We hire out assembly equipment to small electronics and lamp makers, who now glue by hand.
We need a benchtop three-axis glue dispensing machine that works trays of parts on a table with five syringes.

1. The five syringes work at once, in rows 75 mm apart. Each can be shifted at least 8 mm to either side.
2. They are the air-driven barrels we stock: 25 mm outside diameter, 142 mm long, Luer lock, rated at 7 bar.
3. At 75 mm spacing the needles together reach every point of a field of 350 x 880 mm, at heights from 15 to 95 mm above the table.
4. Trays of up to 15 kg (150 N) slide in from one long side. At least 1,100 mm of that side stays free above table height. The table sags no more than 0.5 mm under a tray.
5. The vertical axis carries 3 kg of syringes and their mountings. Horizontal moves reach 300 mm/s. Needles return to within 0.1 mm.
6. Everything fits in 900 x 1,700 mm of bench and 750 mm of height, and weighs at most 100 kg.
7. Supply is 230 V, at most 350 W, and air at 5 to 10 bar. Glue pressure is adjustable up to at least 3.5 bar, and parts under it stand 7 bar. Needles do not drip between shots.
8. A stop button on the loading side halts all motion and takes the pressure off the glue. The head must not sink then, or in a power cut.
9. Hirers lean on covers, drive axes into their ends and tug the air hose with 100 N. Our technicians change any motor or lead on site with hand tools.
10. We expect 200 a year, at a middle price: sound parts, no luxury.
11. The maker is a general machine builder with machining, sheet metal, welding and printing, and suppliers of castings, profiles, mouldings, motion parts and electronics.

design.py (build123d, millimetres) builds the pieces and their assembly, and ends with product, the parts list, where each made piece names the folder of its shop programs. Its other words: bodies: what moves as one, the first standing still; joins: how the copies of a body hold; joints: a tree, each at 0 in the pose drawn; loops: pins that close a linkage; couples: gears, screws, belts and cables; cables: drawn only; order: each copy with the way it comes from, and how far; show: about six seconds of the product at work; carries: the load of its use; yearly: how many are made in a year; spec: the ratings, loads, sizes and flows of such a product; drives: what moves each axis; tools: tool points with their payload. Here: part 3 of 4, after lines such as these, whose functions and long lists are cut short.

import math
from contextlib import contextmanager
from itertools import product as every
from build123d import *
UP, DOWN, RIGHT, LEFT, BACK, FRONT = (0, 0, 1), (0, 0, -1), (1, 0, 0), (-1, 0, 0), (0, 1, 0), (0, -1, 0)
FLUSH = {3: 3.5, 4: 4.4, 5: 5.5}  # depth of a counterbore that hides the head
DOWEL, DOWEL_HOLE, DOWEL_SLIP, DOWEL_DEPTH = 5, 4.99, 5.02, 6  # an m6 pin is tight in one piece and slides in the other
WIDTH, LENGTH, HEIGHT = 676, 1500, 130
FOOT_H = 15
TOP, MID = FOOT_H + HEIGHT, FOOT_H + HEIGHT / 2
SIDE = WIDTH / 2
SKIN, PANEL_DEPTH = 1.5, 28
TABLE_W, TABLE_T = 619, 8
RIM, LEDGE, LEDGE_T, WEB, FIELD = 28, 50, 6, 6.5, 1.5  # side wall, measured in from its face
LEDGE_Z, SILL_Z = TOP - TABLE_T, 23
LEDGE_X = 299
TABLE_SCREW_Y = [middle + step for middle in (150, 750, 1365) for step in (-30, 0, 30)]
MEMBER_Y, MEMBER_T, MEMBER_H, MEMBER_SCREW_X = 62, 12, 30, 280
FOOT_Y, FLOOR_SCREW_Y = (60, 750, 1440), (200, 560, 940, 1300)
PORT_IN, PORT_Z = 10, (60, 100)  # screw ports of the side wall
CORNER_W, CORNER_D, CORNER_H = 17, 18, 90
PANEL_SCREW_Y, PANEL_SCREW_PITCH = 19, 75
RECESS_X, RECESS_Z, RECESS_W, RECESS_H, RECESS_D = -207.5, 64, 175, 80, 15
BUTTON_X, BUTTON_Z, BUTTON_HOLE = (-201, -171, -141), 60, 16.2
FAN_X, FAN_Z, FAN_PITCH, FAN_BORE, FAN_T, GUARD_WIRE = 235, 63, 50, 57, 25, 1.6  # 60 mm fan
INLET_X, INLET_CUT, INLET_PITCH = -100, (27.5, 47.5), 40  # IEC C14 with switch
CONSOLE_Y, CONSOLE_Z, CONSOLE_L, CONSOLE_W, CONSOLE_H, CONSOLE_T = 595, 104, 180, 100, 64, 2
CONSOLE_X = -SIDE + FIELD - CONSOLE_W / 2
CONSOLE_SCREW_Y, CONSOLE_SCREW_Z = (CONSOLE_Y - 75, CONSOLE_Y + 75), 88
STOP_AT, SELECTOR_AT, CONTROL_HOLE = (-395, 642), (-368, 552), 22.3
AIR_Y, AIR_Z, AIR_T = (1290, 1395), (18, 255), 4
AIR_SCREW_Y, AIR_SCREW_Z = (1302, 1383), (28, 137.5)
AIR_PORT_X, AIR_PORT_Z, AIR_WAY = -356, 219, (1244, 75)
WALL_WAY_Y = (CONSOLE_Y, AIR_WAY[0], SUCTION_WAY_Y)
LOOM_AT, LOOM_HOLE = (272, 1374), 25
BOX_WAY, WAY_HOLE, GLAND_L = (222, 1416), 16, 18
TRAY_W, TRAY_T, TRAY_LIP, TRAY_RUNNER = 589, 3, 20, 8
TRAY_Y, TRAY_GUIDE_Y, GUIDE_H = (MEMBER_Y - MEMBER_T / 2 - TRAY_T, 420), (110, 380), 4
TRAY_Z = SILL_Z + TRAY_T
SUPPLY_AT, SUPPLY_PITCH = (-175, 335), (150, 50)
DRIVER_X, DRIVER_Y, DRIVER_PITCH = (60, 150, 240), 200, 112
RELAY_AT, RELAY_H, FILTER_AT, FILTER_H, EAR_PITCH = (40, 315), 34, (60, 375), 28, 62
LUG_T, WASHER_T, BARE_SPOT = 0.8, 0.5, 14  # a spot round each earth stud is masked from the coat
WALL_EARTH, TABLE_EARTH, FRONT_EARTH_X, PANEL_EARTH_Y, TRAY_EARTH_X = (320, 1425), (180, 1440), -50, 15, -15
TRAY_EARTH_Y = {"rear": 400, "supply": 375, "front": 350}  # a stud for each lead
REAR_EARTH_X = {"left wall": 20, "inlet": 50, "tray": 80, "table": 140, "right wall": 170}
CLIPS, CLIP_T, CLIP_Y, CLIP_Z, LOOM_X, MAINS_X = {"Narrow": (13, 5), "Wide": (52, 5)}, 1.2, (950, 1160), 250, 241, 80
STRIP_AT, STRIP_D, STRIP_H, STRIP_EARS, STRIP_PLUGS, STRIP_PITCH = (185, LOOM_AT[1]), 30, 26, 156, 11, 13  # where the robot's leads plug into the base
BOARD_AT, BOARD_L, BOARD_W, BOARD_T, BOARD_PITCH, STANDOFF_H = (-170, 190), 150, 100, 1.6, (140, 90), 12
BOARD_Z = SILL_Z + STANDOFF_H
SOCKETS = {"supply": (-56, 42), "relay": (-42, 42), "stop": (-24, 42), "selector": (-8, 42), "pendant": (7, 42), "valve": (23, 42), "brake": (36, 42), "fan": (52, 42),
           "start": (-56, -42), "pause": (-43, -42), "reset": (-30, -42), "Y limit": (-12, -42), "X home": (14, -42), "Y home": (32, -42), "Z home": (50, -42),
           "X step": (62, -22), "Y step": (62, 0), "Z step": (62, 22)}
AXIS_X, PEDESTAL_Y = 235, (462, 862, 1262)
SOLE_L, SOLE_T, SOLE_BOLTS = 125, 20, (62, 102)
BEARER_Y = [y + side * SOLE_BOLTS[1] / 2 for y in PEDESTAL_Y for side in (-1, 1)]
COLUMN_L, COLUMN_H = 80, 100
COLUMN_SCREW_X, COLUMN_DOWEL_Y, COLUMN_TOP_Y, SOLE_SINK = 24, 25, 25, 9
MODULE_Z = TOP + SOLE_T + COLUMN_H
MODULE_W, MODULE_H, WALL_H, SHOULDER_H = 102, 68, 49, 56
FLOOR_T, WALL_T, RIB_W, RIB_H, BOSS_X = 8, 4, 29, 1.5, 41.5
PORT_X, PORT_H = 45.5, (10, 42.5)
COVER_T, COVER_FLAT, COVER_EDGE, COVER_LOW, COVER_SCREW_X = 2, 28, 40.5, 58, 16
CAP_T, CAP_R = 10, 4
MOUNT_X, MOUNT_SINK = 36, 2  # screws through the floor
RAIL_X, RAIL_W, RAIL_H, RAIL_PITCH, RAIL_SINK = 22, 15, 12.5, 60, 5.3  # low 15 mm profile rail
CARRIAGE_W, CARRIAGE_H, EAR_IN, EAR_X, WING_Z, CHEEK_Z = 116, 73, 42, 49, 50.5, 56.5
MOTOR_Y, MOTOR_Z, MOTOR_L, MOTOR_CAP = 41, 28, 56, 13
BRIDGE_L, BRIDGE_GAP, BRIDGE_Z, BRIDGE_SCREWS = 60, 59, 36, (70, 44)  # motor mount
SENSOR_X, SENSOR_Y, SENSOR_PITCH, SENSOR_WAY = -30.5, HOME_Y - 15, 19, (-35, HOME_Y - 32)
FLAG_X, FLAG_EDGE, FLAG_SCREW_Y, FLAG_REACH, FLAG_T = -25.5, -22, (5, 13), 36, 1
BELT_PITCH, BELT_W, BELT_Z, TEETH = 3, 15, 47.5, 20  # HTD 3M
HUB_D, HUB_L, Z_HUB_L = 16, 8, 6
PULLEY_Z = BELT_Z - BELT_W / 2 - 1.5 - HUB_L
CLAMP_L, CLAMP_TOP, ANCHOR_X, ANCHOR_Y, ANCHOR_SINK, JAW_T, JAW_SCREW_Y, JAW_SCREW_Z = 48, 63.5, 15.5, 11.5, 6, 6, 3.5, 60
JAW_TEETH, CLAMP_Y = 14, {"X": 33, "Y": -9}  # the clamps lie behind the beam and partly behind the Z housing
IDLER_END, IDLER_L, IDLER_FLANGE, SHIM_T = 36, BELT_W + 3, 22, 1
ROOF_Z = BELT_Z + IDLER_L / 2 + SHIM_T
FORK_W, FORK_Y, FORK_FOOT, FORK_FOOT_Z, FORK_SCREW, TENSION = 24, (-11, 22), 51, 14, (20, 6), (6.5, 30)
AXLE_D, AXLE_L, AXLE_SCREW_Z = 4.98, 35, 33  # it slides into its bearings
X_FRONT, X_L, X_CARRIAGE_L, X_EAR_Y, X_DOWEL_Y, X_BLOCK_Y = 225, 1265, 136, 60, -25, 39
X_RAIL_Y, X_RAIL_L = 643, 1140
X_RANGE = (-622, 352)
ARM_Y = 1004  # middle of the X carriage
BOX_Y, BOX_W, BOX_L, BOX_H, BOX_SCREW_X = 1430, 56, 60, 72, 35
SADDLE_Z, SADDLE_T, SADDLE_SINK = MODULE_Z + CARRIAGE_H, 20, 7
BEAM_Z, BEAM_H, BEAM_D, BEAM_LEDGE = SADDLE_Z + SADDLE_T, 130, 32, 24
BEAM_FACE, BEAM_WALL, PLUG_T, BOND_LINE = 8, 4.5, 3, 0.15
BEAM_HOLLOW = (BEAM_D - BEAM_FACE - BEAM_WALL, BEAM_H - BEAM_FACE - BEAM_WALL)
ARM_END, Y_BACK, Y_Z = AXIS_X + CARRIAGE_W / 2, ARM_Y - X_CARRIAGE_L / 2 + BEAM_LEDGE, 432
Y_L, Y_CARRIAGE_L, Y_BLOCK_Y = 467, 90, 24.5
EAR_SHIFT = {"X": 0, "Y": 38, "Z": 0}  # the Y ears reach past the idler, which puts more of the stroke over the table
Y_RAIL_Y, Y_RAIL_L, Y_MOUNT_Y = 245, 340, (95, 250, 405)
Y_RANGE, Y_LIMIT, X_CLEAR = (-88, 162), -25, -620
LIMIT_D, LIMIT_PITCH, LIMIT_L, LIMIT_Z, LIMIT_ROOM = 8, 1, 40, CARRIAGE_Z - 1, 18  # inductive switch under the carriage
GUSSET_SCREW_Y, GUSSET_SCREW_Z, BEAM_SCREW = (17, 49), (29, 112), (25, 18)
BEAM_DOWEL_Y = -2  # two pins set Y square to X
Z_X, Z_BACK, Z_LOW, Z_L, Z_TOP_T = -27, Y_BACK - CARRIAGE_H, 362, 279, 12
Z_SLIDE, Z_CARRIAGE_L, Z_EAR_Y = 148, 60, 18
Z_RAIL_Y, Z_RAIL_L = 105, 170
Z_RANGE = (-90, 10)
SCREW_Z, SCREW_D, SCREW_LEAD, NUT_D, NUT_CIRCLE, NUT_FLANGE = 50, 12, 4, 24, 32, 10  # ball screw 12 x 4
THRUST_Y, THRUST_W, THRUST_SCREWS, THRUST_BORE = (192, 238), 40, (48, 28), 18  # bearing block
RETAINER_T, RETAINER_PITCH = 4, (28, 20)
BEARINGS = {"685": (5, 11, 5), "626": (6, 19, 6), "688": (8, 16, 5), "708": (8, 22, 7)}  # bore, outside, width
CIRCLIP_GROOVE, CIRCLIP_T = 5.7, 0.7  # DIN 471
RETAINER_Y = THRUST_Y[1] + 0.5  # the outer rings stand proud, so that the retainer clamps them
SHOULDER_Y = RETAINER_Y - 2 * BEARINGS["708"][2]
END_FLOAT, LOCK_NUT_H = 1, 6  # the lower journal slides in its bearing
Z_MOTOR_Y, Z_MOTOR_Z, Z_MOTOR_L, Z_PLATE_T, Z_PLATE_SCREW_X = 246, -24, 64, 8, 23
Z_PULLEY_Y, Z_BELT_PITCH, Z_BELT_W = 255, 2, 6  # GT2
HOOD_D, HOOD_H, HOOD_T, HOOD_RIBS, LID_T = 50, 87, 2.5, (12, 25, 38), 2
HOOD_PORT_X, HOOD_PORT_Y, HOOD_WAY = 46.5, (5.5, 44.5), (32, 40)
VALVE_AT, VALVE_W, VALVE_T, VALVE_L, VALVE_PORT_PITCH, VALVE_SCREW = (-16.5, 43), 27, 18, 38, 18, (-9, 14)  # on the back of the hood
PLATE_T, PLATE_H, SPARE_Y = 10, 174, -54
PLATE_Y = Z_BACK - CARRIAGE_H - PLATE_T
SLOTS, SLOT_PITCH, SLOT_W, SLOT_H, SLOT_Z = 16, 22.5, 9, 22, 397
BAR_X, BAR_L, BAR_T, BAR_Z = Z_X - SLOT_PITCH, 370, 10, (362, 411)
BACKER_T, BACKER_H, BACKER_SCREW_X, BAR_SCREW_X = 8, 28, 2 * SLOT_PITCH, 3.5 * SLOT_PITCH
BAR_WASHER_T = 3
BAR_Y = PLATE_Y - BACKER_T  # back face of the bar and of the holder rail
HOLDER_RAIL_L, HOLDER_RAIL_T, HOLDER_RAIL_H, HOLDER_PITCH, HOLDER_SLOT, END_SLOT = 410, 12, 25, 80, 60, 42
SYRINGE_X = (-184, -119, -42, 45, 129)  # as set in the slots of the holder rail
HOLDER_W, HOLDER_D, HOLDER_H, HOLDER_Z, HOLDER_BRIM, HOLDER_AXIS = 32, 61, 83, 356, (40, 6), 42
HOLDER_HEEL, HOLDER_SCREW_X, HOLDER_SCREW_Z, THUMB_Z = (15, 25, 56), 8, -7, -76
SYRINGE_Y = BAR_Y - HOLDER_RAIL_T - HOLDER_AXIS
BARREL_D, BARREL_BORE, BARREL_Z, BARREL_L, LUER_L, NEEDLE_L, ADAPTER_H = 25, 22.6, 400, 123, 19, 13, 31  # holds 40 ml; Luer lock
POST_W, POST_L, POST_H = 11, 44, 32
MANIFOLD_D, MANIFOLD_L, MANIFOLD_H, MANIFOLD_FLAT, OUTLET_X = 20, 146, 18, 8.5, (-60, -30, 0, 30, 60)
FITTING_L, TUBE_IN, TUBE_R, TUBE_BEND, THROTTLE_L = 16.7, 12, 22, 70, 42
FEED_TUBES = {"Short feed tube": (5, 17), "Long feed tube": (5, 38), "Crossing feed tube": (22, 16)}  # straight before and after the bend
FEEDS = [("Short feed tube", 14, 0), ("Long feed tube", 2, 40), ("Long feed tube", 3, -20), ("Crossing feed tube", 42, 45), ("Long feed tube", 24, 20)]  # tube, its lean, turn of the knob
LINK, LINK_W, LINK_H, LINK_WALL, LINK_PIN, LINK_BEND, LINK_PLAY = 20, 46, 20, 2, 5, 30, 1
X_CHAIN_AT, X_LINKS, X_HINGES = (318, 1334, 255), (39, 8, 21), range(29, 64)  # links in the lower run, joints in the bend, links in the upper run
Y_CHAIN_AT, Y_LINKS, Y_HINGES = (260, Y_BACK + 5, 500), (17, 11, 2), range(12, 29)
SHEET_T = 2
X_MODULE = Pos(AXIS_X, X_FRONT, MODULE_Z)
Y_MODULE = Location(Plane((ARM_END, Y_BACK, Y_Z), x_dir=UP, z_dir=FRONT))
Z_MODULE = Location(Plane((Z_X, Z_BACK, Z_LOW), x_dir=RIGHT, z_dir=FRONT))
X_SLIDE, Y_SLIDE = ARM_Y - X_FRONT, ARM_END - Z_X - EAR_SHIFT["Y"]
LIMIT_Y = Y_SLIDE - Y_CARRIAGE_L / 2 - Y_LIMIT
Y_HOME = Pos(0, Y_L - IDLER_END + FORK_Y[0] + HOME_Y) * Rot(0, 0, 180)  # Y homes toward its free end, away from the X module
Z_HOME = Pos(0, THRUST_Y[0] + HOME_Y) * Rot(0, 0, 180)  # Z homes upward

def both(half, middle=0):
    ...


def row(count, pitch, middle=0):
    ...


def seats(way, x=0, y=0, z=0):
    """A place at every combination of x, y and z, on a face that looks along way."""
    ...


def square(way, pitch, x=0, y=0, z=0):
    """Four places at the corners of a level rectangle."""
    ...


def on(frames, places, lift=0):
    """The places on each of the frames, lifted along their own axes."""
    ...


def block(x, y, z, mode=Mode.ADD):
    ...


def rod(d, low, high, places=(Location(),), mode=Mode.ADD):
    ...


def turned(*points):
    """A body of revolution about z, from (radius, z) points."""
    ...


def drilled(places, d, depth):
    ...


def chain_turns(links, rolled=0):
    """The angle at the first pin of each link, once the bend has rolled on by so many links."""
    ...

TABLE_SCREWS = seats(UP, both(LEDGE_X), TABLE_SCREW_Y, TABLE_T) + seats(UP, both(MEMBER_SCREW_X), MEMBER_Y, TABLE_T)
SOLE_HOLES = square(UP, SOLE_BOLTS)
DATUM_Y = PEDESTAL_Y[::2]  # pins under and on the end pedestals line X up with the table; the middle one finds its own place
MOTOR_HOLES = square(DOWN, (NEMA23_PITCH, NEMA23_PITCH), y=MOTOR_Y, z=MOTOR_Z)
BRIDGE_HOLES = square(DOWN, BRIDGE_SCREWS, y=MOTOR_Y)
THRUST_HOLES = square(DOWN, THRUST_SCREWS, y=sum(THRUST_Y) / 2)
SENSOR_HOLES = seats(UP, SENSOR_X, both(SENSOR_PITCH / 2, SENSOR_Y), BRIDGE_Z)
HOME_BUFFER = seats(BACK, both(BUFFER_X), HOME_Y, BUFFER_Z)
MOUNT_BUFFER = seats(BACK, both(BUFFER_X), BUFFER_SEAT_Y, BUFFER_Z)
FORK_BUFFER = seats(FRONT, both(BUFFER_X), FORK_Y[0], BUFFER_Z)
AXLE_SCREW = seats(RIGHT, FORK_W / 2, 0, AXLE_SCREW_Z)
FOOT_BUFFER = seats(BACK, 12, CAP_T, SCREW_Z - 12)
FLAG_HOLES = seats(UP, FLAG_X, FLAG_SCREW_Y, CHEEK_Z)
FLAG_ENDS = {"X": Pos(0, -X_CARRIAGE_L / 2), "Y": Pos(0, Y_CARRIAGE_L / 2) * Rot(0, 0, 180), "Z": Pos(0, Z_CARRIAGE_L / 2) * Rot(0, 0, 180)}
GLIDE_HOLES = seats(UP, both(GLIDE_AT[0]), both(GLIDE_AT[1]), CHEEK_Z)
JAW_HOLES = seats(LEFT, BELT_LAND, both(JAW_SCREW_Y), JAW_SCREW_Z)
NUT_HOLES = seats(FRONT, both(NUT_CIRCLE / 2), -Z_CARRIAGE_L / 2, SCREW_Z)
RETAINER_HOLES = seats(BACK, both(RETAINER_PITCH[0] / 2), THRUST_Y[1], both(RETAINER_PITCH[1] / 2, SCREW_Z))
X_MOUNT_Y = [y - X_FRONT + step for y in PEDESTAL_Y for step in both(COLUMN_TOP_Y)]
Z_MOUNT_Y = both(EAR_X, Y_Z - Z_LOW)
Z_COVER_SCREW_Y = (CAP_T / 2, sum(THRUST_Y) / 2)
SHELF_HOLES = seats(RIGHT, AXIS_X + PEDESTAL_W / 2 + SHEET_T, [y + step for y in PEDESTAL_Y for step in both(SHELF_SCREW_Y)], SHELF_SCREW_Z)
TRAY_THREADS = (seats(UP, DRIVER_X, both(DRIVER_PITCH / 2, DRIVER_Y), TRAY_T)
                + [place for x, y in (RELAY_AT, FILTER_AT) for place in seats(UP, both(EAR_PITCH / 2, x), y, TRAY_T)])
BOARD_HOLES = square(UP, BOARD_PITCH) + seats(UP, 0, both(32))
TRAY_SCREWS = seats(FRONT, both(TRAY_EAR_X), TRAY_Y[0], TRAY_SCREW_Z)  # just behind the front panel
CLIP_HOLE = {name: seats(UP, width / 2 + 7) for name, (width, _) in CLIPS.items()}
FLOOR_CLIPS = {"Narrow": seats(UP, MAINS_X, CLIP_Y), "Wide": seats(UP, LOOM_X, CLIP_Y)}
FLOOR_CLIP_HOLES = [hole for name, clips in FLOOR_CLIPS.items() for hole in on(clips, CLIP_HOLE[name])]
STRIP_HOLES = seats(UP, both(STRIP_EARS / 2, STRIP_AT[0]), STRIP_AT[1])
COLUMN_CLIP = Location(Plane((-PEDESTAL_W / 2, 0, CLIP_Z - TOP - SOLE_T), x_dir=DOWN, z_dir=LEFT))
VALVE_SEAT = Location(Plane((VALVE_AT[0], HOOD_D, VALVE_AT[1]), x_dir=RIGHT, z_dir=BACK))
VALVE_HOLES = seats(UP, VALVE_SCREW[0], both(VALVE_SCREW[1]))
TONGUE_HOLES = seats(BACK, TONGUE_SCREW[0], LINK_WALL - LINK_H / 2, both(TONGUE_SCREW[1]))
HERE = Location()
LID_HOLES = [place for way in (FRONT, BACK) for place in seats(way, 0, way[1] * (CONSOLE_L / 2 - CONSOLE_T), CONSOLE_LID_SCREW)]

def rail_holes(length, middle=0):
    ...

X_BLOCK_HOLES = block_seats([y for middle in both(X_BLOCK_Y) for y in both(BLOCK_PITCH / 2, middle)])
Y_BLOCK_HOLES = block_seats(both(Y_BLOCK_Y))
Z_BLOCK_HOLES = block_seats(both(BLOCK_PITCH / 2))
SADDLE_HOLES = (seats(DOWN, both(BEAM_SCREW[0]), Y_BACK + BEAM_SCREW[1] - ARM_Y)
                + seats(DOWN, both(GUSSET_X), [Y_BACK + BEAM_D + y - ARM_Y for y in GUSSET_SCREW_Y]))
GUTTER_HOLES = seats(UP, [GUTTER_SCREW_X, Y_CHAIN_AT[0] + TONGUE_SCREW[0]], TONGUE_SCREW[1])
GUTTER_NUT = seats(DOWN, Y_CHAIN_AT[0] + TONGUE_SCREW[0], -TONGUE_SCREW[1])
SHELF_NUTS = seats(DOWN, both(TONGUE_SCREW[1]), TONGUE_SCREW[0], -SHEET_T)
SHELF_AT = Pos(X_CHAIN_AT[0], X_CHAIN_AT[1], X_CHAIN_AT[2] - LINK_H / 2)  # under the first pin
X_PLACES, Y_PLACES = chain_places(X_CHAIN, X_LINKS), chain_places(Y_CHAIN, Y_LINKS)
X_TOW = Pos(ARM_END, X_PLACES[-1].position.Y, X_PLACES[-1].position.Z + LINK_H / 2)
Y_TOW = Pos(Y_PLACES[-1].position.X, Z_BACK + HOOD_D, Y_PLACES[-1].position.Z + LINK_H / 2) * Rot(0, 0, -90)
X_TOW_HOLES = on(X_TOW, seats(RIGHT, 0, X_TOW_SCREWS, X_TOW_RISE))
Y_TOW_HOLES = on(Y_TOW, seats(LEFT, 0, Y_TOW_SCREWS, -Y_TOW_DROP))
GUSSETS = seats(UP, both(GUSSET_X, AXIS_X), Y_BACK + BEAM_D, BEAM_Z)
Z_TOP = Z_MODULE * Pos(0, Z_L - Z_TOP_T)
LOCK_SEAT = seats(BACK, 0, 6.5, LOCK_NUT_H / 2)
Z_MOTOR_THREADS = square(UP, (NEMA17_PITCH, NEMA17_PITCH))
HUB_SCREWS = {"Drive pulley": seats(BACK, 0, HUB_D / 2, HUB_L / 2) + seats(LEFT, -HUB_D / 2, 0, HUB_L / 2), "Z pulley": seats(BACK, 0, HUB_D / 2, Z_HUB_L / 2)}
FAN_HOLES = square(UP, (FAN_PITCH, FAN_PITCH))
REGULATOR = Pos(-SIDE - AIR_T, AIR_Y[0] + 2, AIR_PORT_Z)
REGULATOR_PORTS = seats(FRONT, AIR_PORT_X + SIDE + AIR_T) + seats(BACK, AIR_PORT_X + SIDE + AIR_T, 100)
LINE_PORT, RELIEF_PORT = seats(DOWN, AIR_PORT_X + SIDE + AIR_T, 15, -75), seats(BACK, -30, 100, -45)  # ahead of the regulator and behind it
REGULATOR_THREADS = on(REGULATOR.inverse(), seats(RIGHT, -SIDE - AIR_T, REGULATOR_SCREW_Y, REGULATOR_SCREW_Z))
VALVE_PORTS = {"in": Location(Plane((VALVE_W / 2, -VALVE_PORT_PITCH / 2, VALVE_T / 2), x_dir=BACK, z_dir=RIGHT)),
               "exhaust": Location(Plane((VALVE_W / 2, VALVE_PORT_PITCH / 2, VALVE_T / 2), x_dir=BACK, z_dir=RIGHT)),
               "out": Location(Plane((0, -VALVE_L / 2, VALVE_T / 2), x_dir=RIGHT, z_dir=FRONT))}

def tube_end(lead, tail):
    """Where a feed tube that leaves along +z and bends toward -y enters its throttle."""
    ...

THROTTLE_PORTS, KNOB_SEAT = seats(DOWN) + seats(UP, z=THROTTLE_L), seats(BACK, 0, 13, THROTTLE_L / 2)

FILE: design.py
def make_barrel():
    """Its finger flange ends on z = 0."""
    r, bore, neck, tip = BARREL_D / 2, BARREL_BORE / 2, -BARREL_L - 4, -BARREL_L - LUER_L
    with BuildPart() as barrel:
        with BuildSketch():
            SlotOverall(40, BARREL_D + 1)
            Circle(bore, mode=Mode.SUBTRACT)
        extrude(amount=-2.5)
        turned((bore, 0), (bore, 1 - BARREL_L), (1.1, neck + 1), (1.1, tip), (2, tip), (2.25, tip + 8), (4, tip + 8), (4, tip), (5.5, tip), (5.5, neck), (r, -BARREL_L), (r, 0))  # 6% Luer cone
    return barrel.part


def make_piston():
    r = BARREL_BORE / 2 + 0.03  # its lip wipes the bore
    with BuildPart() as piston:
        turned((0, -4), (r, 0), (r, 14), (r - 1, 14), (r - 1, 1), (0, -2.5))
    return piston.part


def make_needle():  # its hub sits on the Luer cone
    with BuildPart() as needle:
        turned((0.42, -NEEDLE_L), (0.64, -NEEDLE_L), (0.64, -4), (2.8, -2), (3, 6), (4, 6), (4, 8), (2.23, 8), (1.98, 0), (0.42, -2))
    return needle.part


def make_adapter():
    with BuildPart() as adapter:
        with BuildSketch(Plane.XY.offset(-5)):
            RectangleRounded(48, 20, 6)
        extrude(amount=13)
        fillet(adapter.edges().group_by(Axis.Z)[-1], 3)
        block(both(20.5), both(10), (-2.5, 0), Mode.SUBTRACT)  # its claws turn under the barrel's flange
        block(both(17), both(10), (-5, 0), Mode.SUBTRACT)
        rod(BARREL_BORE + 0.06, -14, 0)  # plug with its O-ring
        turned((0, 0), (12, 0), (12, 8), (6, 13), (4, 15), (4, 20), (5.5, 21), (5.5, ADAPTER_H - 3), (3.5, ADAPTER_H), (0, ADAPTER_H))
        Hole(1.25)
        drilled(seats(UP, z=ADAPTER_H), 4, TUBE_IN)
    return adapter.part


# ---- Every copy's place and body, in the order of assembly. Screws on moving bodies are set with thread locker.
PLACES, BODIES, JOINS, ORDER, JOINTS, LOOPS, COUPLES, DRIVES = {}, {"frame": []}, [], [], [], [], [], []


def xyz(vector):
    return [round(v, 3) + 0.0 for v in Vector(vector)]


def aim(frame, way=UP):
    """A direction of the frame, as the product sees it."""
    return xyz((frame * Pos(*way)).position - frame.position)


def book(piece, places, body="frame"):
    """Enters copies of a piece, and gives their names."""
    places = places if isinstance(places, list) else [places]
    known = PLACES.setdefault(piece, [])
    names = [f"{piece}-{len(known) + k + 1}" for k in range(len(places))]
    known += places
    BODIES.setdefault(body, []).extend(names)
    return names


def step(names, way=UP, travel=80, **how):
    ORDER.append({"put": names, "from": list(way), "travel": travel, **how})
    return names


def put(piece, places, body="frame", way=None, travel=80, **how):
    """Fits copies of a piece. Each comes along its own axis, unless way says otherwise."""
    names = book(piece, places, body)
    ways = [list(way or aim(place)) for place in PLACES[piece][-len(names):]]
    for first, same in enumerate(ways):
        if ways.index(same) == first:
            step([name for name, own in zip(names, ways) if own == same], same, travel, **how)
    return names


def screw(size, places, body="frame", lift=0, head="Cap"):
    return put(f"{head} screw {size}", on(HERE, places, lift), body)


def join(kind, names, partners):
    """Joins each copy to its share of the partners."""
    JOINS.extend([name, partners[k * len(partners) // len(names)], kind] for k, name in enumerate(names))
    return names


def thread_in(piece, place, body):
    names = book(piece, place, body)
    ORDER.append({"put": names, "in_place": "threaded"})
    return names


@contextmanager
def built_aside(name, way=UP, travel=150, path=None):
    start = len(ORDER)
    yield
    groups, steps = [[entry for entry in ORDER[start:] if ("group" in entry) == kind] for kind in (True, False)]
    ORDER[start:] = [*groups, {"group": name, "steps": steps}, {"put": [f"@{name}"], **({"path": path} if path else {"from": list(way), "travel": travel})}]


def joint(name, kind, fixed, moving, frame, way=UP, **more):
    JOINTS.append({"name": name, "type": kind, "on": fixed, "moves": moving, "at": xyz(frame.position), "axis": aim(frame, way), **more})


def facing(way, point, x_dir=RIGHT):
    return Location(Plane(point, x_dir=x_dir, z_dir=way))


BUFFERS = {"X": "Deep buffer", "Y": "Medium buffer", "Z": "Buffer"}  # X runs into its ends with 1 J, Y with 0.5
FAN = facing(FRONT, (FAN_X, SKIN, FAN_Z))
REAR = facing(FRONT, (0, LENGTH, MID), LEFT)
INLET = facing(BACK, (-INLET_X, LENGTH, MID), LEFT)
FLOOR_Z = FOOT_H + SKIN
EARTHS = {"right wall": Pos(*WALL_EARTH, SILL_Z), "left wall": facing(UP, (-WALL_EARTH[0], WALL_EARTH[1], SILL_Z), LEFT),
          "front panel": Pos(FRONT_EARTH_X, PANEL_EARTH_Y, FLOOR_Z), "table": facing(DOWN, (*TABLE_EARTH, LEDGE_Z))}
TRAY_EARTHS = {name: Pos(TRAY_EARTH_X, y, TRAY_Z) for name, y in TRAY_EARTH_Y.items()}
REAR_EARTHS = {name: Pos(x, LENGTH - PANEL_EARTH_Y, FLOOR_Z) for name, x in REAR_EARTH_X.items()}
CONSOLE_LEFT = CONSOLE_X - CONSOLE_W / 2
Z_SCREW = Pos(Z_X, Z_BACK - SCREW_Z, Z_LOW) * Rot(0, 0, 180)
Z_MOTOR = Pos(Z_X, Z_BACK - Z_MOTOR_Z, Z_LOW + Z_MOTOR_Y)
HOOD = Pos(Z_X, Z_BACK, Z_LOW + Z_L - Z_TOP_T - HOOD_H)
VALVE = HOOD * VALVE_SEAT
MANIFOLD = Pos(Z_X, Z_BACK - sum(PORT_H) / 2, Z_LOW + Z_L + MANIFOLD_H)
OUTLETS = [MANIFOLD * facing(FRONT, (x, -MANIFOLD_FLAT, 0)) for x in OUTLET_X]
TUBE_STARTS = [outlet * Pos(0, 0, FITTING_L) * Rot(0, 0, -lean) for outlet, (_, lean, _) in zip(OUTLETS, FEEDS)]
THROTTLES = [start * tube_end(*FEED_TUBES[tube]) * Rot(0, 0, turn) for start, (tube, _, turn) in zip(TUBE_STARTS, FEEDS)]
BARRELS = [Pos(x, SYRINGE_Y, BARREL_Z) for x in SYRINGE_X]
LOOM = [facing(way, point, Vector(way).cross(Vector(BACK))) for way, point in (
    (UP, (*LOOM_AT, TOP + 5)), ((3, 0, 2), (295, 1376, 192)), (UP, (X_CHAIN_AT[0], 1379, 232)))]  # from the table to the shelf
CLIMB = [facing(UP, (X_CHAIN_AT[0], 1035, 397), LEFT), facing((0, -5, 6), (X_CHAIN_AT[0], 1000, 452), LEFT)]  # from chain to chain


def fit_earth(lugs, t, head="Button"):
    """The lower washer bites into the bare spot under the lug, the upper one locks the nut."""
    screw("M4x10" if t < 5 else "M4x16", on(lugs, seats(DOWN, z=-t)), head=head)
    for piece, lift in (("Toothed washer", 0), ("Earth terminal", WASHER_T), ("Toothed washer", WASHER_T + LUG_T), ("Nut M4", LUG_T + 2 * WASHER_T)):
        put(piece, on(lugs, [HERE], lift), travel=30)


def fit_frame():
    wall = put("Left wall", Pos(-SIDE, LENGTH / 2))
    fit_earth(EARTHS["left wall"], SILL_Z - FOOT_H)
    put("Tray guide", seats(UP, -LEDGE_X, TRAY_GUIDE_Y, SILL_Z), travel=20)
    join("snap", put("Wall grommet", seats(LEFT, FIELD - SIDE, WALL_WAY_Y, AIR_WAY[1])), wall)
    with built_aside("console", LEFT):
        console = put("Console", facing(DOWN, (CONSOLE_X, CONSOLE_Y, CONSOLE_Z)))
        join("press", put("Clinch nut M4", seats(LEFT, FIELD - SIDE - CONSOLE_T, CONSOLE_SCREW_Y, CONSOLE_SCREW_Z), travel=20), console)
        stop, selector = Pos(*STOP_AT, CONSOLE_Z), Pos(*SELECTOR_AT, CONSOLE_Z)
        step(book("Stop switch", stop) + book("Stop head", stop))
        put("Selector", selector)
        put("Control nut", on([stop, selector], seats(DOWN, z=-CONSOLE_T)))
        socket = seats(LEFT, CONSOLE_LEFT, CONSOLE_Y, AIR_WAY[1])
        put("Pendant socket", socket)
        put("Panel nut", on(socket, seats(DOWN, z=-CONSOLE_T)), travel=20)
        bottom = Pos(CONSOLE_X, CONSOLE_Y, CONSOLE_Z - CONSOLE_H)
        with built_aside("console lid", DOWN):
            lid = put("Console lid", bottom)
            join("press", put("Clinch nut M4", on(on(bottom, LID_HOLES), seats(DOWN, z=-SKIN))), lid)
        screw("M4x8", on(bottom, LID_HOLES), lift=CONSOLE_T, head="Button")
    screw("M4x10", seats(RIGHT, WEB - SIDE, CONSOLE_SCREW_Y, CONSOLE_SCREW_Z))
    put("Cross member", seats(UP, 0, MEMBER_Y, LEDGE_Z), way=RIGHT)
    put("Pedestal bearer", seats(UP, 0, BEARER_Y, LEDGE_Z), way=RIGHT)
    with built_aside("right wall", RIGHT):
        put("Right wall", Pos(SIDE, LENGTH / 2) * Rot(0, 0, 180))
        fit_earth(EARTHS["right wall"], SILL_Z - FOOT_H)
        put("Tray guide", seats(UP, LEDGE_X, TRAY_GUIDE_Y, SILL_Z), travel=20)
    screw("M5x16", seats(UP, both(LEDGE_X), [MEMBER_Y, *BEARER_Y], LEDGE_Z), head="Flush")
    corners = on([HERE, Pos(0, LENGTH) * Rot(0, 0, 180)], seats(UP, both(SIDE - PORT_IN), PANEL_SCREW_Y, MID))
    put("Corner block", corners, travel=150)
    screw("M5x25", on(corners, seats(FRONT, 0, FLUSH[5] - CORNER_D / 2, [z - MID for z in PORT_Z])))
    with built_aside("floor", DOWN):
        floor = put("Floor", Pos(0, 0, FOOT_H))
        join("press", put("Clinch nut M4", on(FLOOR_CLIP_HOLES + STRIP_HOLES, seats(DOWN, z=FOOT_H))), floor)
        for size, clips in FLOOR_CLIPS.items():
            put(f"{size} clip", on(HERE, clips, FLOOR_Z))
        screw("M4x6", FLOOR_CLIP_HOLES, lift=FLOOR_Z + CLIP_T, head="Button")
        put("Plug strip", Pos(*STRIP_AT, FLOOR_Z))
        screw("M4x8", STRIP_HOLES, lift=FLOOR_Z + 3, head="Button")
    screw("M4x6", seats(DOWN, both(LEDGE_X), FLOOR_SCREW_Y, FOOT_H), head="Button")
    put("Foot", seats(UP, both(LEDGE_X), FOOT_Y, FOOT_H), way=DOWN)
    put("Air bracket", Pos(-SIDE, sum(AIR_Y) / 2), way=LEFT)
    screw("M4x10", seats(LEFT, -SIDE - AIR_T, AIR_SCREW_Y, AIR_SCREW_Z))
    put("Regulator", REGULATOR, way=LEFT)
    screw("M5x10", on(REGULATOR, REGULATOR_THREADS), lift=AIR_T, head="Button")
    put("Air fitting", on(REGULATOR, REGULATOR_PORTS))
    put("Line fitting", on(REGULATOR, LINE_PORT), travel=20)
    put("Relief valve", on(REGULATOR, RELIEF_PORT))


def fit_electrics():
    level = Pos(0, 0, SILL_Z)
    with built_aside("electrics", FRONT, TRAY_Y[1] + 20):
        tray = put("Electronics tray", level)
        join("press", put("Clinch nut M4", on(level, on(TRAY_THREADS, seats(DOWN, z=-TRAY_T)))), tray)
        join("press", put("Board standoff", on(Pos(*BOARD_AT, SILL_Z), BOARD_HOLES), way=DOWN), tray)
        fit_earth([*TRAY_EARTHS.values()], TRAY_T)
        put("Power supply", Pos(*SUPPLY_AT, TRAY_Z))
        screw("M4x6", square(DOWN, SUPPLY_PITCH, *SUPPLY_AT, SILL_Z), head="Button")
        put("Stepper driver", seats(UP, DRIVER_X, DRIVER_Y, TRAY_Z))
        put("Power relay", Pos(*RELAY_AT, TRAY_Z))
        put("Mains filter", Pos(*FILTER_AT, TRAY_Z))
        screw("M4x10", on(level, TRAY_THREADS), lift=3)
        put("Motion board", Pos(*BOARD_AT, BOARD_Z))
        screw("M3x8", on(Pos(*BOARD_AT, BOARD_Z + BOARD_T), BOARD_HOLES), head="Button")
    screw("M4x12", TRAY_SCREWS, head="Button")


def fit_panels():
    """They go on last: both ends stay open until every lead is plugged in."""
    with built_aside("front", FRONT):
        panel = put("Front panel", facing(BACK, (0, 0, MID)))
        join("weld", put("Recess pan", facing(FRONT, (RECESS_X, SKIN + RECESS_D, RECESS_Z)), way=BACK), panel)
        fit_earth(EARTHS["front panel"], SKIN)
        buttons = seats(FRONT, BUTTON_X, RECESS_D, BUTTON_Z)
        put("Push button", buttons)
        put("Panel nut", on(buttons, seats(DOWN, z=-SKIN)))
        step(book("Fan frame", FAN) + book("Fan rotor", FAN, "fan"), BACK)
        put("Fan guard", FAN * Pos(0, 0, SKIN))
        screw("M4x35", on(FAN, FAN_HOLES), lift=SKIN + GUARD_WIRE, head="Pan")
        put("Nut M4", on(on(FAN, FAN_HOLES), seats(DOWN, z=-FAN_T)))
    with built_aside("rear", BACK):
        put("Rear panel", REAR)
        fit_earth([*REAR_EARTHS.values()], SKIN)
        put("Mains inlet", INLET)
        screw("M3x8", on(INLET, seats(UP, both(INLET_PITCH / 2), 0, 3)), head="Button")
        put("Nut M3", on(INLET, seats(DOWN, both(INLET_PITCH / 2), 0, -SKIN)))
    for way in (LEFT, RIGHT):
        screw("M4x8", seats(way, way[0] * SIDE, (PANEL_SCREW_Y, LENGTH - PANEL_SCREW_Y), both(PANEL_SCREW_PITCH / 2, MID)), head="Button")
    joint("fan", "hinge", "frame", "fan", FAN * Pos(0, 0, -FAN_T / 2))

def fit_table():
    soles = seats(UP, AXIS_X, PEDESTAL_Y, TOP)
    with built_aside("table"):
        table = put("Table", Pos(0, 0, LEDGE_Z))
        join("snap", put("Loom grommet", Pos(*LOOM_AT, TOP)) + put("Table grommet", Pos(*BOX_WAY, TOP)), table)
        fit_earth(EARTHS["table"], TABLE_T, "Flush")
    screw("M5x16", TABLE_SCREWS, lift=LEDGE_Z, head="Flush")
    for k, (sole, y) in enumerate(zip(soles, PEDESTAL_Y), 1):
        with built_aside(f"pedestal {k}"):
            plate = put("Pedestal sole", sole)
            join("press", put("Dowel", on(sole, seats(UP, 0, both(COLUMN_DOWEL_Y), SOLE_T - DOWEL_DEPTH))), plate)
            column = put("Pedestal column", sole * Pos(0, 0, SOLE_T))
            screw("M8x25", on(sole, seats(DOWN, both(COLUMN_SCREW_X), 0, SOLE_SINK)))
            if y in DATUM_Y:
                join("press", put("Dowel", on(sole, seats(DOWN) + seats(UP, z=SOLE_T + COLUMN_H), -DOWEL_DEPTH)), plate + column)
    screw("M8x40", on(soles, SOLE_HOLES), lift=SOLE_T)
    clips = on(soles, [Pos(0, 0, SOLE_T) * COLUMN_CLIP])
    put("Narrow clip", clips)
    screw("M4x8", on(clips, CLIP_HOLE["Narrow"]), lift=CLIP_T, head="Button")


def fit_housing(axis, frame, home, body):
    profile = put(f"{axis} housing", frame, body)
    join("press", put("Cable bush", on(home, seats(DOWN, *SENSOR_WAY, FLOOR_T)), body), profile)


def fit_home(frame, body):
    put("Home sensor", frame * Pos(SENSOR_X, SENSOR_Y, BRIDGE_Z), body)
    screw("M3x6", on(frame, SENSOR_HOLES), body, 2.5, "Button")


def fit_flag(end, body):
    put("Home flag", end * Pos(0, 0, CHEEK_Z), body)
    screw("M3x6", on(end, FLAG_HOLES), body, FLAG_T, "Button")


def fit_pulley(piece, place, bore, thread, body):
    pulley = put(piece, place, body)
    screw(f"M{thread}x4", on(place, HUB_SCREWS[piece]), body, (bore - HUB_D) / 2 - 0.5 + 4, "Set")  # on the shaft's flats, with thread locker
    return pulley


def fit_rails(axis, frame, body, mount_y, rail_y, rail_l):
    screw("M5x16", on(frame, seats(UP, both(MOUNT_X), mount_y, FLOOR_T - MOUNT_SINK)), body)
    put(f"{axis} rail", on(frame, seats(UP, both(RAIL_X), rail_y, FLOOR_T)), body)
    screw("M4x14", on(frame, seats(UP, both(RAIL_X), rail_holes(rail_l, rail_y), FLOOR_T + RAIL_H - RAIL_SINK)), body)


def fit_cap(piece, frame, body):
    cap = put(piece, frame, body, aim(frame, FRONT))
    screw("M4x16", on(frame, seats(FRONT, both(PORT_X), FLUSH[4], PORT_H)), body)
    return cap


def fit_cover(axis, frame, body, screw_y):
    put(f"{axis} cover", frame, body)
    screw("M3x8", on(frame, seats(UP, both(COVER_SCREW_X), screw_y, MODULE_H)), body, head="Button")


def fit_dowels(carriage, slide, dowel_y, body):
    join("press", put("Dowel", on(slide, seats(UP, both(EAR_X), dowel_y, CARRIAGE_H - DOWEL_DEPTH)), body), carriage)


def fit_belt_motor(axis, frame, body):
    """The housing, with the motor on its mount slid into the end."""
    face, roof, rotor = frame * Pos(0, MOTOR_Y, MOTOR_Z), frame * Pos(0, MOTOR_Y, ROOF_Z), f"{axis} rotor"
    fit_housing(axis, frame, frame * Y_HOME if axis == "Y" else frame, body)
    with built_aside(f"{axis} motor", aim(frame, FRONT)):
        motor = step(book("Stepper motor", face, body) + book("Stepper shaft", face, rotor) + book("Stepper cap", face, body))
        pulley = fit_pulley("Drive pulley", frame * Pos(0, MOTOR_Y, PULLEY_Z), 8, 4, rotor)
        put("Pulley shim", roof * Pos(0, 0, -SHIM_T), rotor)
        with built_aside(f"{axis} motor mount", aim(frame)):
            mount = put("Motor mount", frame, body)
            join("press", step(book("Pulley bearing outer", roof, body) + book("Pulley bearing inner", roof, rotor), aim(frame, DOWN))[:1], mount)
            put(BUFFERS[axis], on(frame, MOUNT_BUFFER), body)
            if axis == "X":
                fit_home(frame, body)
        screw("M5x12", on(frame, MOTOR_HOLES), body, 5)
    screw("M4x16", on(frame, BRIDGE_HOLES), body, head="Flush")
    joint(rotor, "hinge", body, rotor, face)
    DRIVES.append({"joint": axis, "by": motor[:2], "rated": 60, "peak": 120, "speed": 300})  # 0.6 N m at speed and 1.2 at rest, on a radius of 9.55
    return pulley


def fit_belt_slide(axis, frame, fixed, moving, pulley, length, slide_y, carriage_l, dowel_y, blocks, block_y, block_holes, sense, **travel):
    slide, fork, rear, idler = frame * Pos(0, slide_y), frame * Pos(0, length - IDLER_END), frame * Pos(0, length) * Rot(0, 0, 180), f"{axis} idler"
    put(blocks, on(slide, seats(UP, both(RAIL_X), both(block_y), FLOOR_T)), moving, aim(frame, BACK), length - slide_y + carriage_l)
    carriage = put(f"{axis} carriage", slide, moving)
    screw("M4x8", on(slide, block_holes), moving)
    fit_flag(slide * FLAG_ENDS[axis], moving)
    fit_dowels(carriage, slide, dowel_y + EAR_SHIFT[axis], moving)
    if axis == "X":
        put("Cover glide", on(slide, GLIDE_HOLES), moving)
    with built_aside(f"{axis} tensioner", aim(frame)):
        put("Idler fork", fork, fixed)
        with built_aside(idler, aim(frame, FRONT)):
            wheel, width = put("Idler pulley", fork * Pos(0, 0, BELT_Z), idler), BEARINGS["685"][2]
            put("Idler spacer", fork * Pos(0, 0, BELT_Z - IDLER_L / 2 + width), fixed)
            ends = on(fork * Pos(0, 0, BELT_Z), seats(UP) + seats(DOWN), IDLER_L / 2)
            for seat in on(HERE, ends, -width):
                join("press", step(book("Idler bearing outer", seat, idler) + book("Idler bearing inner", seat, fixed), aim(seat))[:1], wheel)
            put("Idler shim", ends, fixed)
        put("Idler axle", fork * Pos(0, 0, CLAMP_TOP - AXLE_L), fixed)
        screw("M4x4", on(fork, AXLE_SCREW), fixed, (AXLE_D - FORK_W) / 2 + 4, "Set")
        put(BUFFERS[axis], on(fork, FORK_BUFFER), fixed)
    belt = thread_in(f"{axis} belt", frame * Pos(0, MOTOR_Y, BELT_Z - BELT_W / 2), fixed)
    clamp = slide * Pos(0, CLAMP_Y[axis])
    with built_aside(f"{axis} belt clamp", aim(frame)):
        put("Belt anchor", clamp, moving)
        jaw = put("Belt jaw", clamp, moving, aim(frame, LEFT))
        screw("M3x16", on(clamp, JAW_HOLES), moving, JAW_T)
    screw("M4x25", on(clamp, seats(UP, ANCHOR_X, both(ANCHOR_Y), CLAMP_TOP - ANCHOR_SINK)), moving)
    fit_cap("End cap", frame, fixed)
    fit_cap("Tension cap", rear, fixed)
    screw("M4x20", on(rear, seats(FRONT, both(TENSION[0]), FLUSH[4], TENSION[1])), fixed)
    screw("M4x12", on(fork, seats(UP, both(FORK_SCREW[0]), FORK_SCREW[1], FORK_FOOT_Z)), fixed, head="Button")
    if axis == "Y":
        put("Sensor post", on(frame * Y_HOME, SENSOR_HOLES), fixed)
        fit_home(frame * Y_HOME, fixed)
    fit_cover(axis, frame, fixed, (CAP_T / 2, length - CAP_T / 2))
    joint(axis, "slide", fixed, moving, slide * Pos(0, 0, FLOOR_T + RAIL_H), (0, sense, 0), **travel)
    joint(idler, "hinge", fixed, idler, fork * Pos(0, 0, BELT_Z))
    COUPLES.append({"follows": f"{axis} rotor", "drive": axis, "ratio": sense * 360 / (TEETH * BELT_PITCH), "between": pulley + jaw, "belt": belt[0]})
    COUPLES.append({"follows": idler, "drive": f"{axis} rotor", "between": wheel + pulley, "belt": belt[0]})


def fit_x_axis():
    with built_aside("X housing"):
        pulley = fit_belt_motor("X", X_MODULE, "frame")
        put("Junction box", Pos(AXIS_X, BOX_Y, MODULE_Z), way=DOWN)
        screw("M4x10", seats(DOWN, both(BOX_SCREW_X, AXIS_X), BOX_Y, MODULE_Z), lift=3)
    fit_rails("X", X_MODULE, "frame", X_MOUNT_Y, X_RAIL_Y, X_RAIL_L)
    fit_belt_slide("X", X_MODULE, "frame", "arm", pulley, X_L, X_SLIDE, X_CARRIAGE_L, X_DOWEL_Y, "Long guide block", X_BLOCK_Y, X_BLOCK_HOLES, 1,
                   range=list(X_RANGE))


def fit_y_axis():
    saddle = Pos(AXIS_X, ARM_Y, SADDLE_Z)
    hollow = (Y_BACK + BEAM_FACE + BEAM_HOLLOW[0] / 2, BEAM_Z + BEAM_FACE + BEAM_HOLLOW[1] / 2)
    with built_aside("arm"):
        beam = put("Arm beam", Pos(ARM_END, Y_BACK, BEAM_Z), "arm")
        put("Arm gusset", GUSSETS, "arm", BACK)
        screw("M5x12", on(GUSSETS, seats(FRONT, 0, -BEAM_WALL, GUSSET_SCREW_Z)), "arm")
        join("press", put("Dowel", seats(DOWN, both(EAR_X, AXIS_X), Y_BACK + BEAM_DOWEL_Y, BEAM_Z + DOWEL_DEPTH), "arm"), beam)
        put("Arm saddle", saddle, "arm", DOWN)
        screw("M5x20", on(saddle, SADDLE_HOLES), "arm", -SADDLE_SINK)
        join("glue", put("Beam plug", [facing(way, (x - way[0] * PLUG_T, *hollow), BACK) for way, x in ((RIGHT, ARM_END), (LEFT, ARM_END - Y_L))], "arm"), beam)
    screw("M5x40", on(saddle, seats(UP, both(EAR_X), -X_EAR_Y, SADDLE_T + BEAM_FACE - 0.5)), "arm")
    screw("M5x30", on(saddle, seats(UP, both(EAR_X), X_EAR_Y, SADDLE_T)), "arm")
    with built_aside("Y housing", FRONT):
        pulley = fit_belt_motor("Y", Y_MODULE, "arm")
        put("Limit switch", Y_MODULE * Pos(0, LIMIT_Y, LIMIT_Z), "arm", BACK)
        put("Switch nut", on(Y_MODULE, seats(DOWN, 0, LIMIT_Y)), "arm")
    fit_rails("Y", Y_MODULE, "arm", Y_MOUNT_Y, Y_RAIL_Y, Y_RAIL_L)
    fit_belt_slide("Y", Y_MODULE, "arm", "Z unit", pulley, Y_L, Y_SLIDE, Y_CARRIAGE_L, 0, "Short guide block", Y_BLOCK_Y, Y_BLOCK_HOLES, -1,
                   range=list(Y_RANGE), after={"X": X_CLEAR})


def fit_z_axis():
    unit, slide, width = "Z unit", Z_MODULE * Pos(0, Z_SLIDE), BEARINGS["708"][2]
    with built_aside("Z housing", FRONT):
        fit_housing("Z", Z_MODULE, Z_MODULE * Z_HOME, unit)
        put("Bearing block", Z_MODULE, unit)
        screw("M4x16", on(Z_MODULE, THRUST_HOLES), unit, head="Flush")
        fit_home(Z_MODULE * Z_HOME, unit)
        put(BUFFERS["Z"], on(Z_MODULE * Z_HOME, HOME_BUFFER), unit)
        put("Z motor plate", Z_MOTOR, unit, BACK)
        screw("M4x16", on(Z_MODULE, seats(UP, both(Z_PLATE_SCREW_X), Z_MOTOR_Y + Z_PLATE_T / 2, FLOOR_T)), unit)
        motor = step(book("Z motor", Z_MOTOR, unit) + book("Z motor shaft", Z_MOTOR, "Z rotor") + book("Z brake", Z_MOTOR, unit), DOWN)
        screw("M3x12", on(Z_MOTOR, Z_MOTOR_THREADS), unit, Z_PLATE_T)
        driver = fit_pulley("Z pulley", Z_MOTOR * Pos(0, 0, Z_PULLEY_Y - Z_MOTOR_Y), 5, 3, "Z rotor")
    fit_rails("Z", Z_MODULE, unit, Z_MOUNT_Y, Z_RAIL_Y, Z_RAIL_L)
    put("Long guide block", on(slide, seats(UP, both(RAIL_X), 0, FLOOR_T)), "head", DOWN, Z_SLIDE + Z_CARRIAGE_L / 2)
    fit_dowels(put("Z carriage", slide, "head"), slide, 0, "head")
    screw("M4x8", on(slide, Z_BLOCK_HOLES), "head")
    spindle = book("Ball screw", Z_SCREW * Pos(0, 0, SHOULDER_Y), "Z screw") + book("Ball nut", Z_SCREW * Pos(0, 0, Z_SLIDE - Z_CARRIAGE_L / 2), "head")
    ORDER.append({"put": spindle, "path": [[0, 0, -160], [0, -80, 0]]})
    screw("M4x20", on(slide, NUT_HOLES), "head", NUT_FLANGE)
    fit_flag(slide * FLAG_ENDS["Z"], "head")
    for seat in on(Z_SCREW, seats(UP, z=(SHOULDER_Y, SHOULDER_Y + width))):
        step(book("Thrust bearing outer", seat, unit) + book("Thrust bearing inner", seat, "Z screw"))
    put("Bearing spacer", Z_SCREW * Pos(0, 0, RETAINER_Y), "Z screw")
    put("Lock nut", Z_SCREW * Pos(0, 0, RETAINER_Y + SHIM_T), "Z screw")
    screw("M3x3", on(Z_SCREW * Pos(0, 0, RETAINER_Y + SHIM_T), LOCK_SEAT), "Z screw", 0.5, "Set")
    put("Bearing retainer", Z_SCREW * Pos(0, 0, RETAINER_Y), unit)
    screw("M3x10", on(Z_MODULE, RETAINER_HOLES), unit, RETAINER_Y + RETAINER_T - THRUST_Y[1])
    with built_aside("Z foot", DOWN):
        seat = Z_SCREW * Pos(0, 0, CAP_T - BEARINGS["626"][2])
        cap = put("Bearing cap", Z_MODULE, unit)
        join("press", step(book("Foot bearing outer", seat, unit) + book("Foot bearing inner", seat, "Z screw"))[:1], cap)
        put("Long buffer", on(Z_MODULE, FOOT_BUFFER), unit)
    join("snap", put("Circlip", seat * Pos(0, 0, -END_FLOAT - CIRCLIP_T), "Z screw", DOWN, 15), spindle[:1])
    screw("M4x16", on(Z_MODULE, seats(FRONT, both(PORT_X), FLUSH[4], PORT_H)), unit)
    driven = fit_pulley("Z pulley", Z_SCREW * Pos(0, 0, Z_PULLEY_Y), 5, 3, "Z screw")
    belt = thread_in("Z belt", Z_SCREW * Rot(0, 0, 180) * Pos(0, 0, Z_PULLEY_Y + Z_HUB_L + 1.5), unit)  # it goes on with the second pulley
    with built_aside("hood", BACK):
        hood = put("Motor hood", HOOD, unit)
        join("snap", put("Hood grommet", on(HOOD, seats(BACK, HOOD_WAY[0], HOOD_D, HOOD_WAY[1])), unit), hood)
        join("press", put("Clinch nut M3", on(on(VALVE, VALVE_HOLES), seats(DOWN, z=-HOOD_T)), unit, travel=20), hood)
        put("Hood lid", HOOD * Pos(0, 0, -LID_T), unit, DOWN)
        screw("M3x8", on(HOOD, seats(DOWN, both(HOOD_PORT_X), HOOD_PORT_Y, -LID_T)), unit, head="Button")
    put("Z top plate", Z_TOP, unit, UP)
    screw("M3x16", on(HOOD, seats(UP, both(HOOD_PORT_X), HOOD_PORT_Y, HOOD_H + Z_TOP_T - FLUSH[3])), unit)
    fit_cover("Z", Z_MODULE, unit, Z_COVER_SCREW_Y)
    joint("Z", "slide", unit, "head", slide * Pos(0, 0, FLOOR_T + RAIL_H), BACK, range=list(Z_RANGE))
    joint("Z screw", "hinge", unit, "Z screw", Z_SCREW * Pos(0, 0, SHOULDER_Y + width))
    joint("Z rotor", "hinge", unit, "Z rotor", Z_MOTOR)
    COUPLES.append({"follows": "Z screw", "drive": "Z", "ratio": -360 / SCREW_LEAD, "between": spindle, "unit": True})
    COUPLES.append({"follows": "Z rotor", "drive": "Z screw", "between": driver + driven, "belt": belt[0]})
    DRIVES.append({"joint": "Z", "by": motor[:2], "rated": 190, "peak": 500, "speed": 80, "brake": True})  # 0.15 N m at speed and 0.42 at rest, on a lead of 4


def fit_chain(axis, places, hinges, fixed, moving):
    """Gives the screw places of both ends."""
    ends, body, names = (places[0] * Rot(0, 180, 0), places[-1]), fixed, []
    for k, place in enumerate(places[:-1]):
        if k in hinges:
            turn = chain_turns(LINKS[axis])[k]
            joint(f"{axis} link {k}", "hinge", body, f"{axis} link {k}", place, range=[(0 if k == hinges[0] else -LINK_PLAY) - turn, LINK_BEND - turn], limp=True)
            body = f"{axis} link {k}"
        names += book("Outer link" if k % 2 else "Inner link", place, body)
    step(names + book("Chain end", ends[0], fixed) + book("Chain end", ends[1], moving), aim(places[0], LEFT), LINK * (LINKS[axis][0] + 8))
    LOOPS.append({"between": [body, moving], "at": xyz(ends[1].position), "axis": aim(ends[1])})
    return [on(end, TONGUE_HOLES) for end in ends]


def fit_chains():
    gutter = Pos(0, Y_CHAIN_AT[1], BEAM_Z + BEAM_H)
    with built_aside("shelf", RIGHT):
        shelf = put("Chain shelf", SHELF_AT)
        join("press", put("Clinch nut M3", on(SHELF_AT, SHELF_NUTS)), shelf)
    put("Button screw M5x10", SHELF_HOLES, travel=30)
    with built_aside("gutter"):
        channel = put("Chain gutter", gutter, "arm")
        join("press", put("Clinch nut M3", on(gutter, GUTTER_NUT), "arm"), channel)
    screw("M3x6", on(gutter, GUTTER_HOLES[:-1]), "arm", SHEET_T, "Button")
    for axis, places, hinges, fixed, moving, tow, tow_holes in (("X", X_PLACES, X_HINGES, "frame", "arm", X_TOW, X_TOW_HOLES),
                                                                ("Y", Y_PLACES, Y_HINGES, "arm", "Z unit", Y_TOW, Y_TOW_HOLES)):
        put(f"{axis} tow bracket", tow, moving)
        screw("M3x8", tow_holes, moving, SHEET_T, "Button")
        first, last = fit_chain(axis, places, hinges, fixed, moving)
        screw("M3x6" if axis == "X" else "M3x8", first, fixed, head="Button")
        screw("M3x8", on(last, seats(DOWN, z=-LINK_WALL - SHEET_T)), moving, head="Button")
        put("Nut M3", last, moving, travel=8)
    ORDER.append({"put": book("Cable tie", LOOM[:2]) + book("Cable tie", CLIMB[0], "arm"), "in_place": "tied"})


def fit_head():
    plate, bar, rail = Z_MODULE * Pos(0, Z_SLIDE, CARRIAGE_H), Pos(BAR_X, BAR_Y, SLOT_Z), Pos(Z_X, BAR_Y, BAR_Z[0])
    holders = seats(UP, SYRINGE_X, SYRINGE_Y, HOLDER_Z)
    put("Z plate", plate, "head")
    screw("M5x16", on(plate, seats(UP, both(EAR_X), both(Z_EAR_Y), PLATE_T - FLUSH[5])), "head")
    put("Bar backer", Pos(BAR_X, PLATE_Y, SLOT_Z), "head", FRONT)
    screw("M5x16", seats(FRONT, both(BACKER_SCREW_X, Z_X), BAR_Y, SLOT_Z), "head", head="Flush")
    with built_aside("bar", FRONT):
        put("Slotted bar", bar, "head")
        put("Holder rail", rail, "head", DOWN)
        screw("M4x35", on(rail, seats(DOWN, row(4, HOLDER_PITCH), -BAR_T / 2, -HOLDER_RAIL_H)), "head")
        put("Syringe holder", holders, "head", FRONT)
        screw("M4x20", on(holders, seats(BACK, both(HOLDER_SCREW_X), HOLDER_AXIS + HOLDER_RAIL_T, HOLDER_SCREW_Z)), "head")
    slots = on(bar, seats(FRONT, both(BAR_SCREW_X), -BAR_T))
    put("Bar washer", slots, "head")
    screw("M6x20", slots, "head", BAR_WASHER_T, "Button")
    barrels = put("Barrel", BARRELS, "head", travel=110)
    for place, barrel in zip(on(holders, seats(FRONT, 0, HOLDER_AXIS - HOLDER_D, THUMB_Z)), barrels):
        join("clamp", step(book("Thumb screw M6x5", place, "head") + book("Thumb pad", place, "head"), FRONT)[1:], [barrel])
    join("press", put("Piston", on(HERE, BARRELS, -BARREL_L / 2), "head"), barrels)  # it slides down as the air drives the glue out
    join("press", put("Needle", on(HERE, BARRELS, -BARREL_L - LUER_L), "head", DOWN, 30), barrels)  # the Luer thread draws it on
    for place, barrel in zip(BARRELS, barrels):  # the O-ring seals and the claws bear the pressure
        join("press", put("Adapter", place, "head", travel=30, turn={"at": xyz(place.position), "axis": list(UP), "angle": 90}), [barrel])


def fit_manifold():
    unit, posts = "Z unit", on(MANIFOLD, seats(UP, both(PORT_X), 0, -MANIFOLD_H))
    with built_aside("valve", BACK):
        put("Dispensing valve", VALVE, unit)
        for piece, port in (("Ejector", "exhaust"), ("Air fitting", "in"), ("Air elbow", "out")):
            put(piece, VALVE * VALVE_PORTS[port], unit)
    screw("M3x25", on(VALVE, VALVE_HOLES), unit, VALVE_T)
    put("Manifold post", posts, unit)
    screw("M4x50", on(posts, seats(UP, 0, both((PORT_H[1] - PORT_H[0]) / 2), POST_H - FLUSH[4])), unit)
    put("Manifold", MANIFOLD, unit, LEFT, MANIFOLD_L)
    screw("M4x4", posts, unit, POST_H, "Set")
    put("Port plug", on(MANIFOLD, seats(LEFT, -MANIFOLD_L / 2)), unit)
    put("Air elbow", MANIFOLD * facing(RIGHT, (MANIFOLD_L / 2, 0, 0), BACK), unit)
    for k in sorted(range(len(FEEDS)), key=lambda k: FEED_TUBES[FEEDS[k][0]][0]):  # the tube that crosses the others comes last
        throttle = THROTTLES[k]
        fitting = step(book("Outlet fitting", OUTLETS[k], unit) + book("Fitting collar", TUBE_STARTS[k], unit), FRONT, 20)
        with built_aside(f"feed {k + 1}", FRONT, 20):
            tube = put(FEEDS[k][0], TUBE_STARTS[k], unit)
            valve = step(book("Throttle", throttle, unit) + book("Throttle knob", on(throttle, KNOB_SEAT), unit)
                         + book("Throttle collar", on(throttle, THROTTLE_PORTS), unit), aim(throttle))
        join("press", fitting[:1] + valve[:1], tube)  # toothed collets hold the tube
        join("press", fitting[1:], fitting[:1])  # release collars come fitted, captive and free to slide
        join("press", valve[2:], valve[:1])


LINKS = {"X": X_LINKS, "Y": Y_LINKS}
for stage in (fit_frame, fit_electrics, fit_table, fit_x_axis, fit_y_axis, fit_z_axis, fit_chains, fit_head, fit_manifold, fit_panels):
    stage()

# ---- Cables and air tubes
CABLES = []
SHEATH, RED_CORE, EARTH_CORE, AIR = "black rubber", "red plastic", "green plastic", "clear"
# Diameter, place in the bundle, height and lane in the X chain, lane in the Y chain
STRANDS = {"Y limit": (3, (6.6, 2), (-1.6, 17.4), None), "Y home": (3, (5, 4.6), (1.6, 17.4), None),
           "Y motor": (5, (5.5, -2.2), (0, 13), None), "Y encoder": (4, (2.6, -5.8), (0, 8), None),
           "Z home": (3, (2.3, 0.3), (0, 4.2), -2), "valve": (3, (2, 6.5), (1.6, 1), 5), "Z motor": (5, (-2.3, 5.4), (0, -3.5), -7), "brake": (3, (-0.5, 1.8), (-1.6, 1), 1.5),
           "suction": (4, (-5.9, 2.5), (0, -8.5), -16.5), "air": (8, (-3, -3.2), (0, -14.8), 14.5)}
X_LEADS = {"X home": (3, (-2.5, 2.5), 4.6), "X encoder": (4, (-2, -2), -4.4), "X motor": (5, (2.5, 0.5), 0.4)}  # diameter, place in the gland, lane in the clips
LEADS = {name: d for name, (d, *_) in (X_LEADS | STRANDS).items() if name not in ("suction", "air")}  # in the order of the plug strip


def run(d, *corners, body="frame"):
    """Straight from corner to corner, with bends of a little over three diameters."""
    corners = [Vector(corner) for corner in corners]
    ways = [(b - a).normalized() for a, b in zip(corners, corners[1:])]
    points = [(corners[0], ways[0])]
    for corner, before, after in zip(corners[1:], ways, ways[1:]):
        back = 3.3 * d * math.tan(math.radians(before.get_angle(after) / 2))
        points += [(corner - before * back, before), (corner + after * back, after)]
    return [[body, xyz(at), xyz(way)] for at, way in [*points, (corners[-1], ways[-1])]]


def hang(first, between, last):
    """A free curve between two ends; its first half goes with the first end."""
    points = [Vector(point) for point in (first[1], *between, last[1])]
    middle = [[(first if 2 * k < len(between) else last)[0], xyz(at), xyz(((after - at).normalized() + (at - before).normalized()).normalized())]
              for k, (before, at, after) in enumerate(zip(points, points[1:], points[2:]))]
    return [first, *middle, last]


def through(frame, body, way=UP):
    return [body, xyz(frame.position), aim(frame, way)]


def cable(d, points, finish=SHEATH):
    CABLES.append({"d": d, "finish": finish, "through": points})


def over(point, z):
    return point[0], point[1], z


def jumper(d, start, end, z, finish=SHEATH):
    cable(d, run(d, start, over(start, z), over(end, z), end), finish)


def socket(name, shift=0):
    return BOARD_AT[0] + SOCKETS[name][0] + shift, BOARD_AT[1] + SOCKETS[name][1], BOARD_Z + BOARD_T


def terminal(k):
    """0 to 2: plus, 3 to 5: minus, 6: earth, 7: neutral, 8: live."""
    return SUPPLY_AT[0] + 99, row(9, 9.5, SUPPLY_AT[1])[k], TRAY_Z + 20


def tab(at, height, across, along):
    return at[0] + 18 * across, at[1] + 6 * along, TRAY_Z + height + 6


def plug(axis, name):
    return DRIVER_X["XYZ".index(axis)] - 28, DRIVER_Y + {"step": -32, "encoder": -8, "motor": 16, "minus": 34, "plus": 40}[name], TRAY_Z + 42


def bight(start, end, reach, z, shift=0):
    """A service loop from start out to x = reach and back to end. Leads that lie side by side differ in shift."""
    return [(start[0], start[1] + shift, z), (reach + shift, start[1] + shift, z), (reach + shift, end[1] - shift, z), (end[0], end[1] - shift, z)]


def lug(stud):
    return xyz((stud * Pos(-13, 0, WASHER_T + 5)).position)
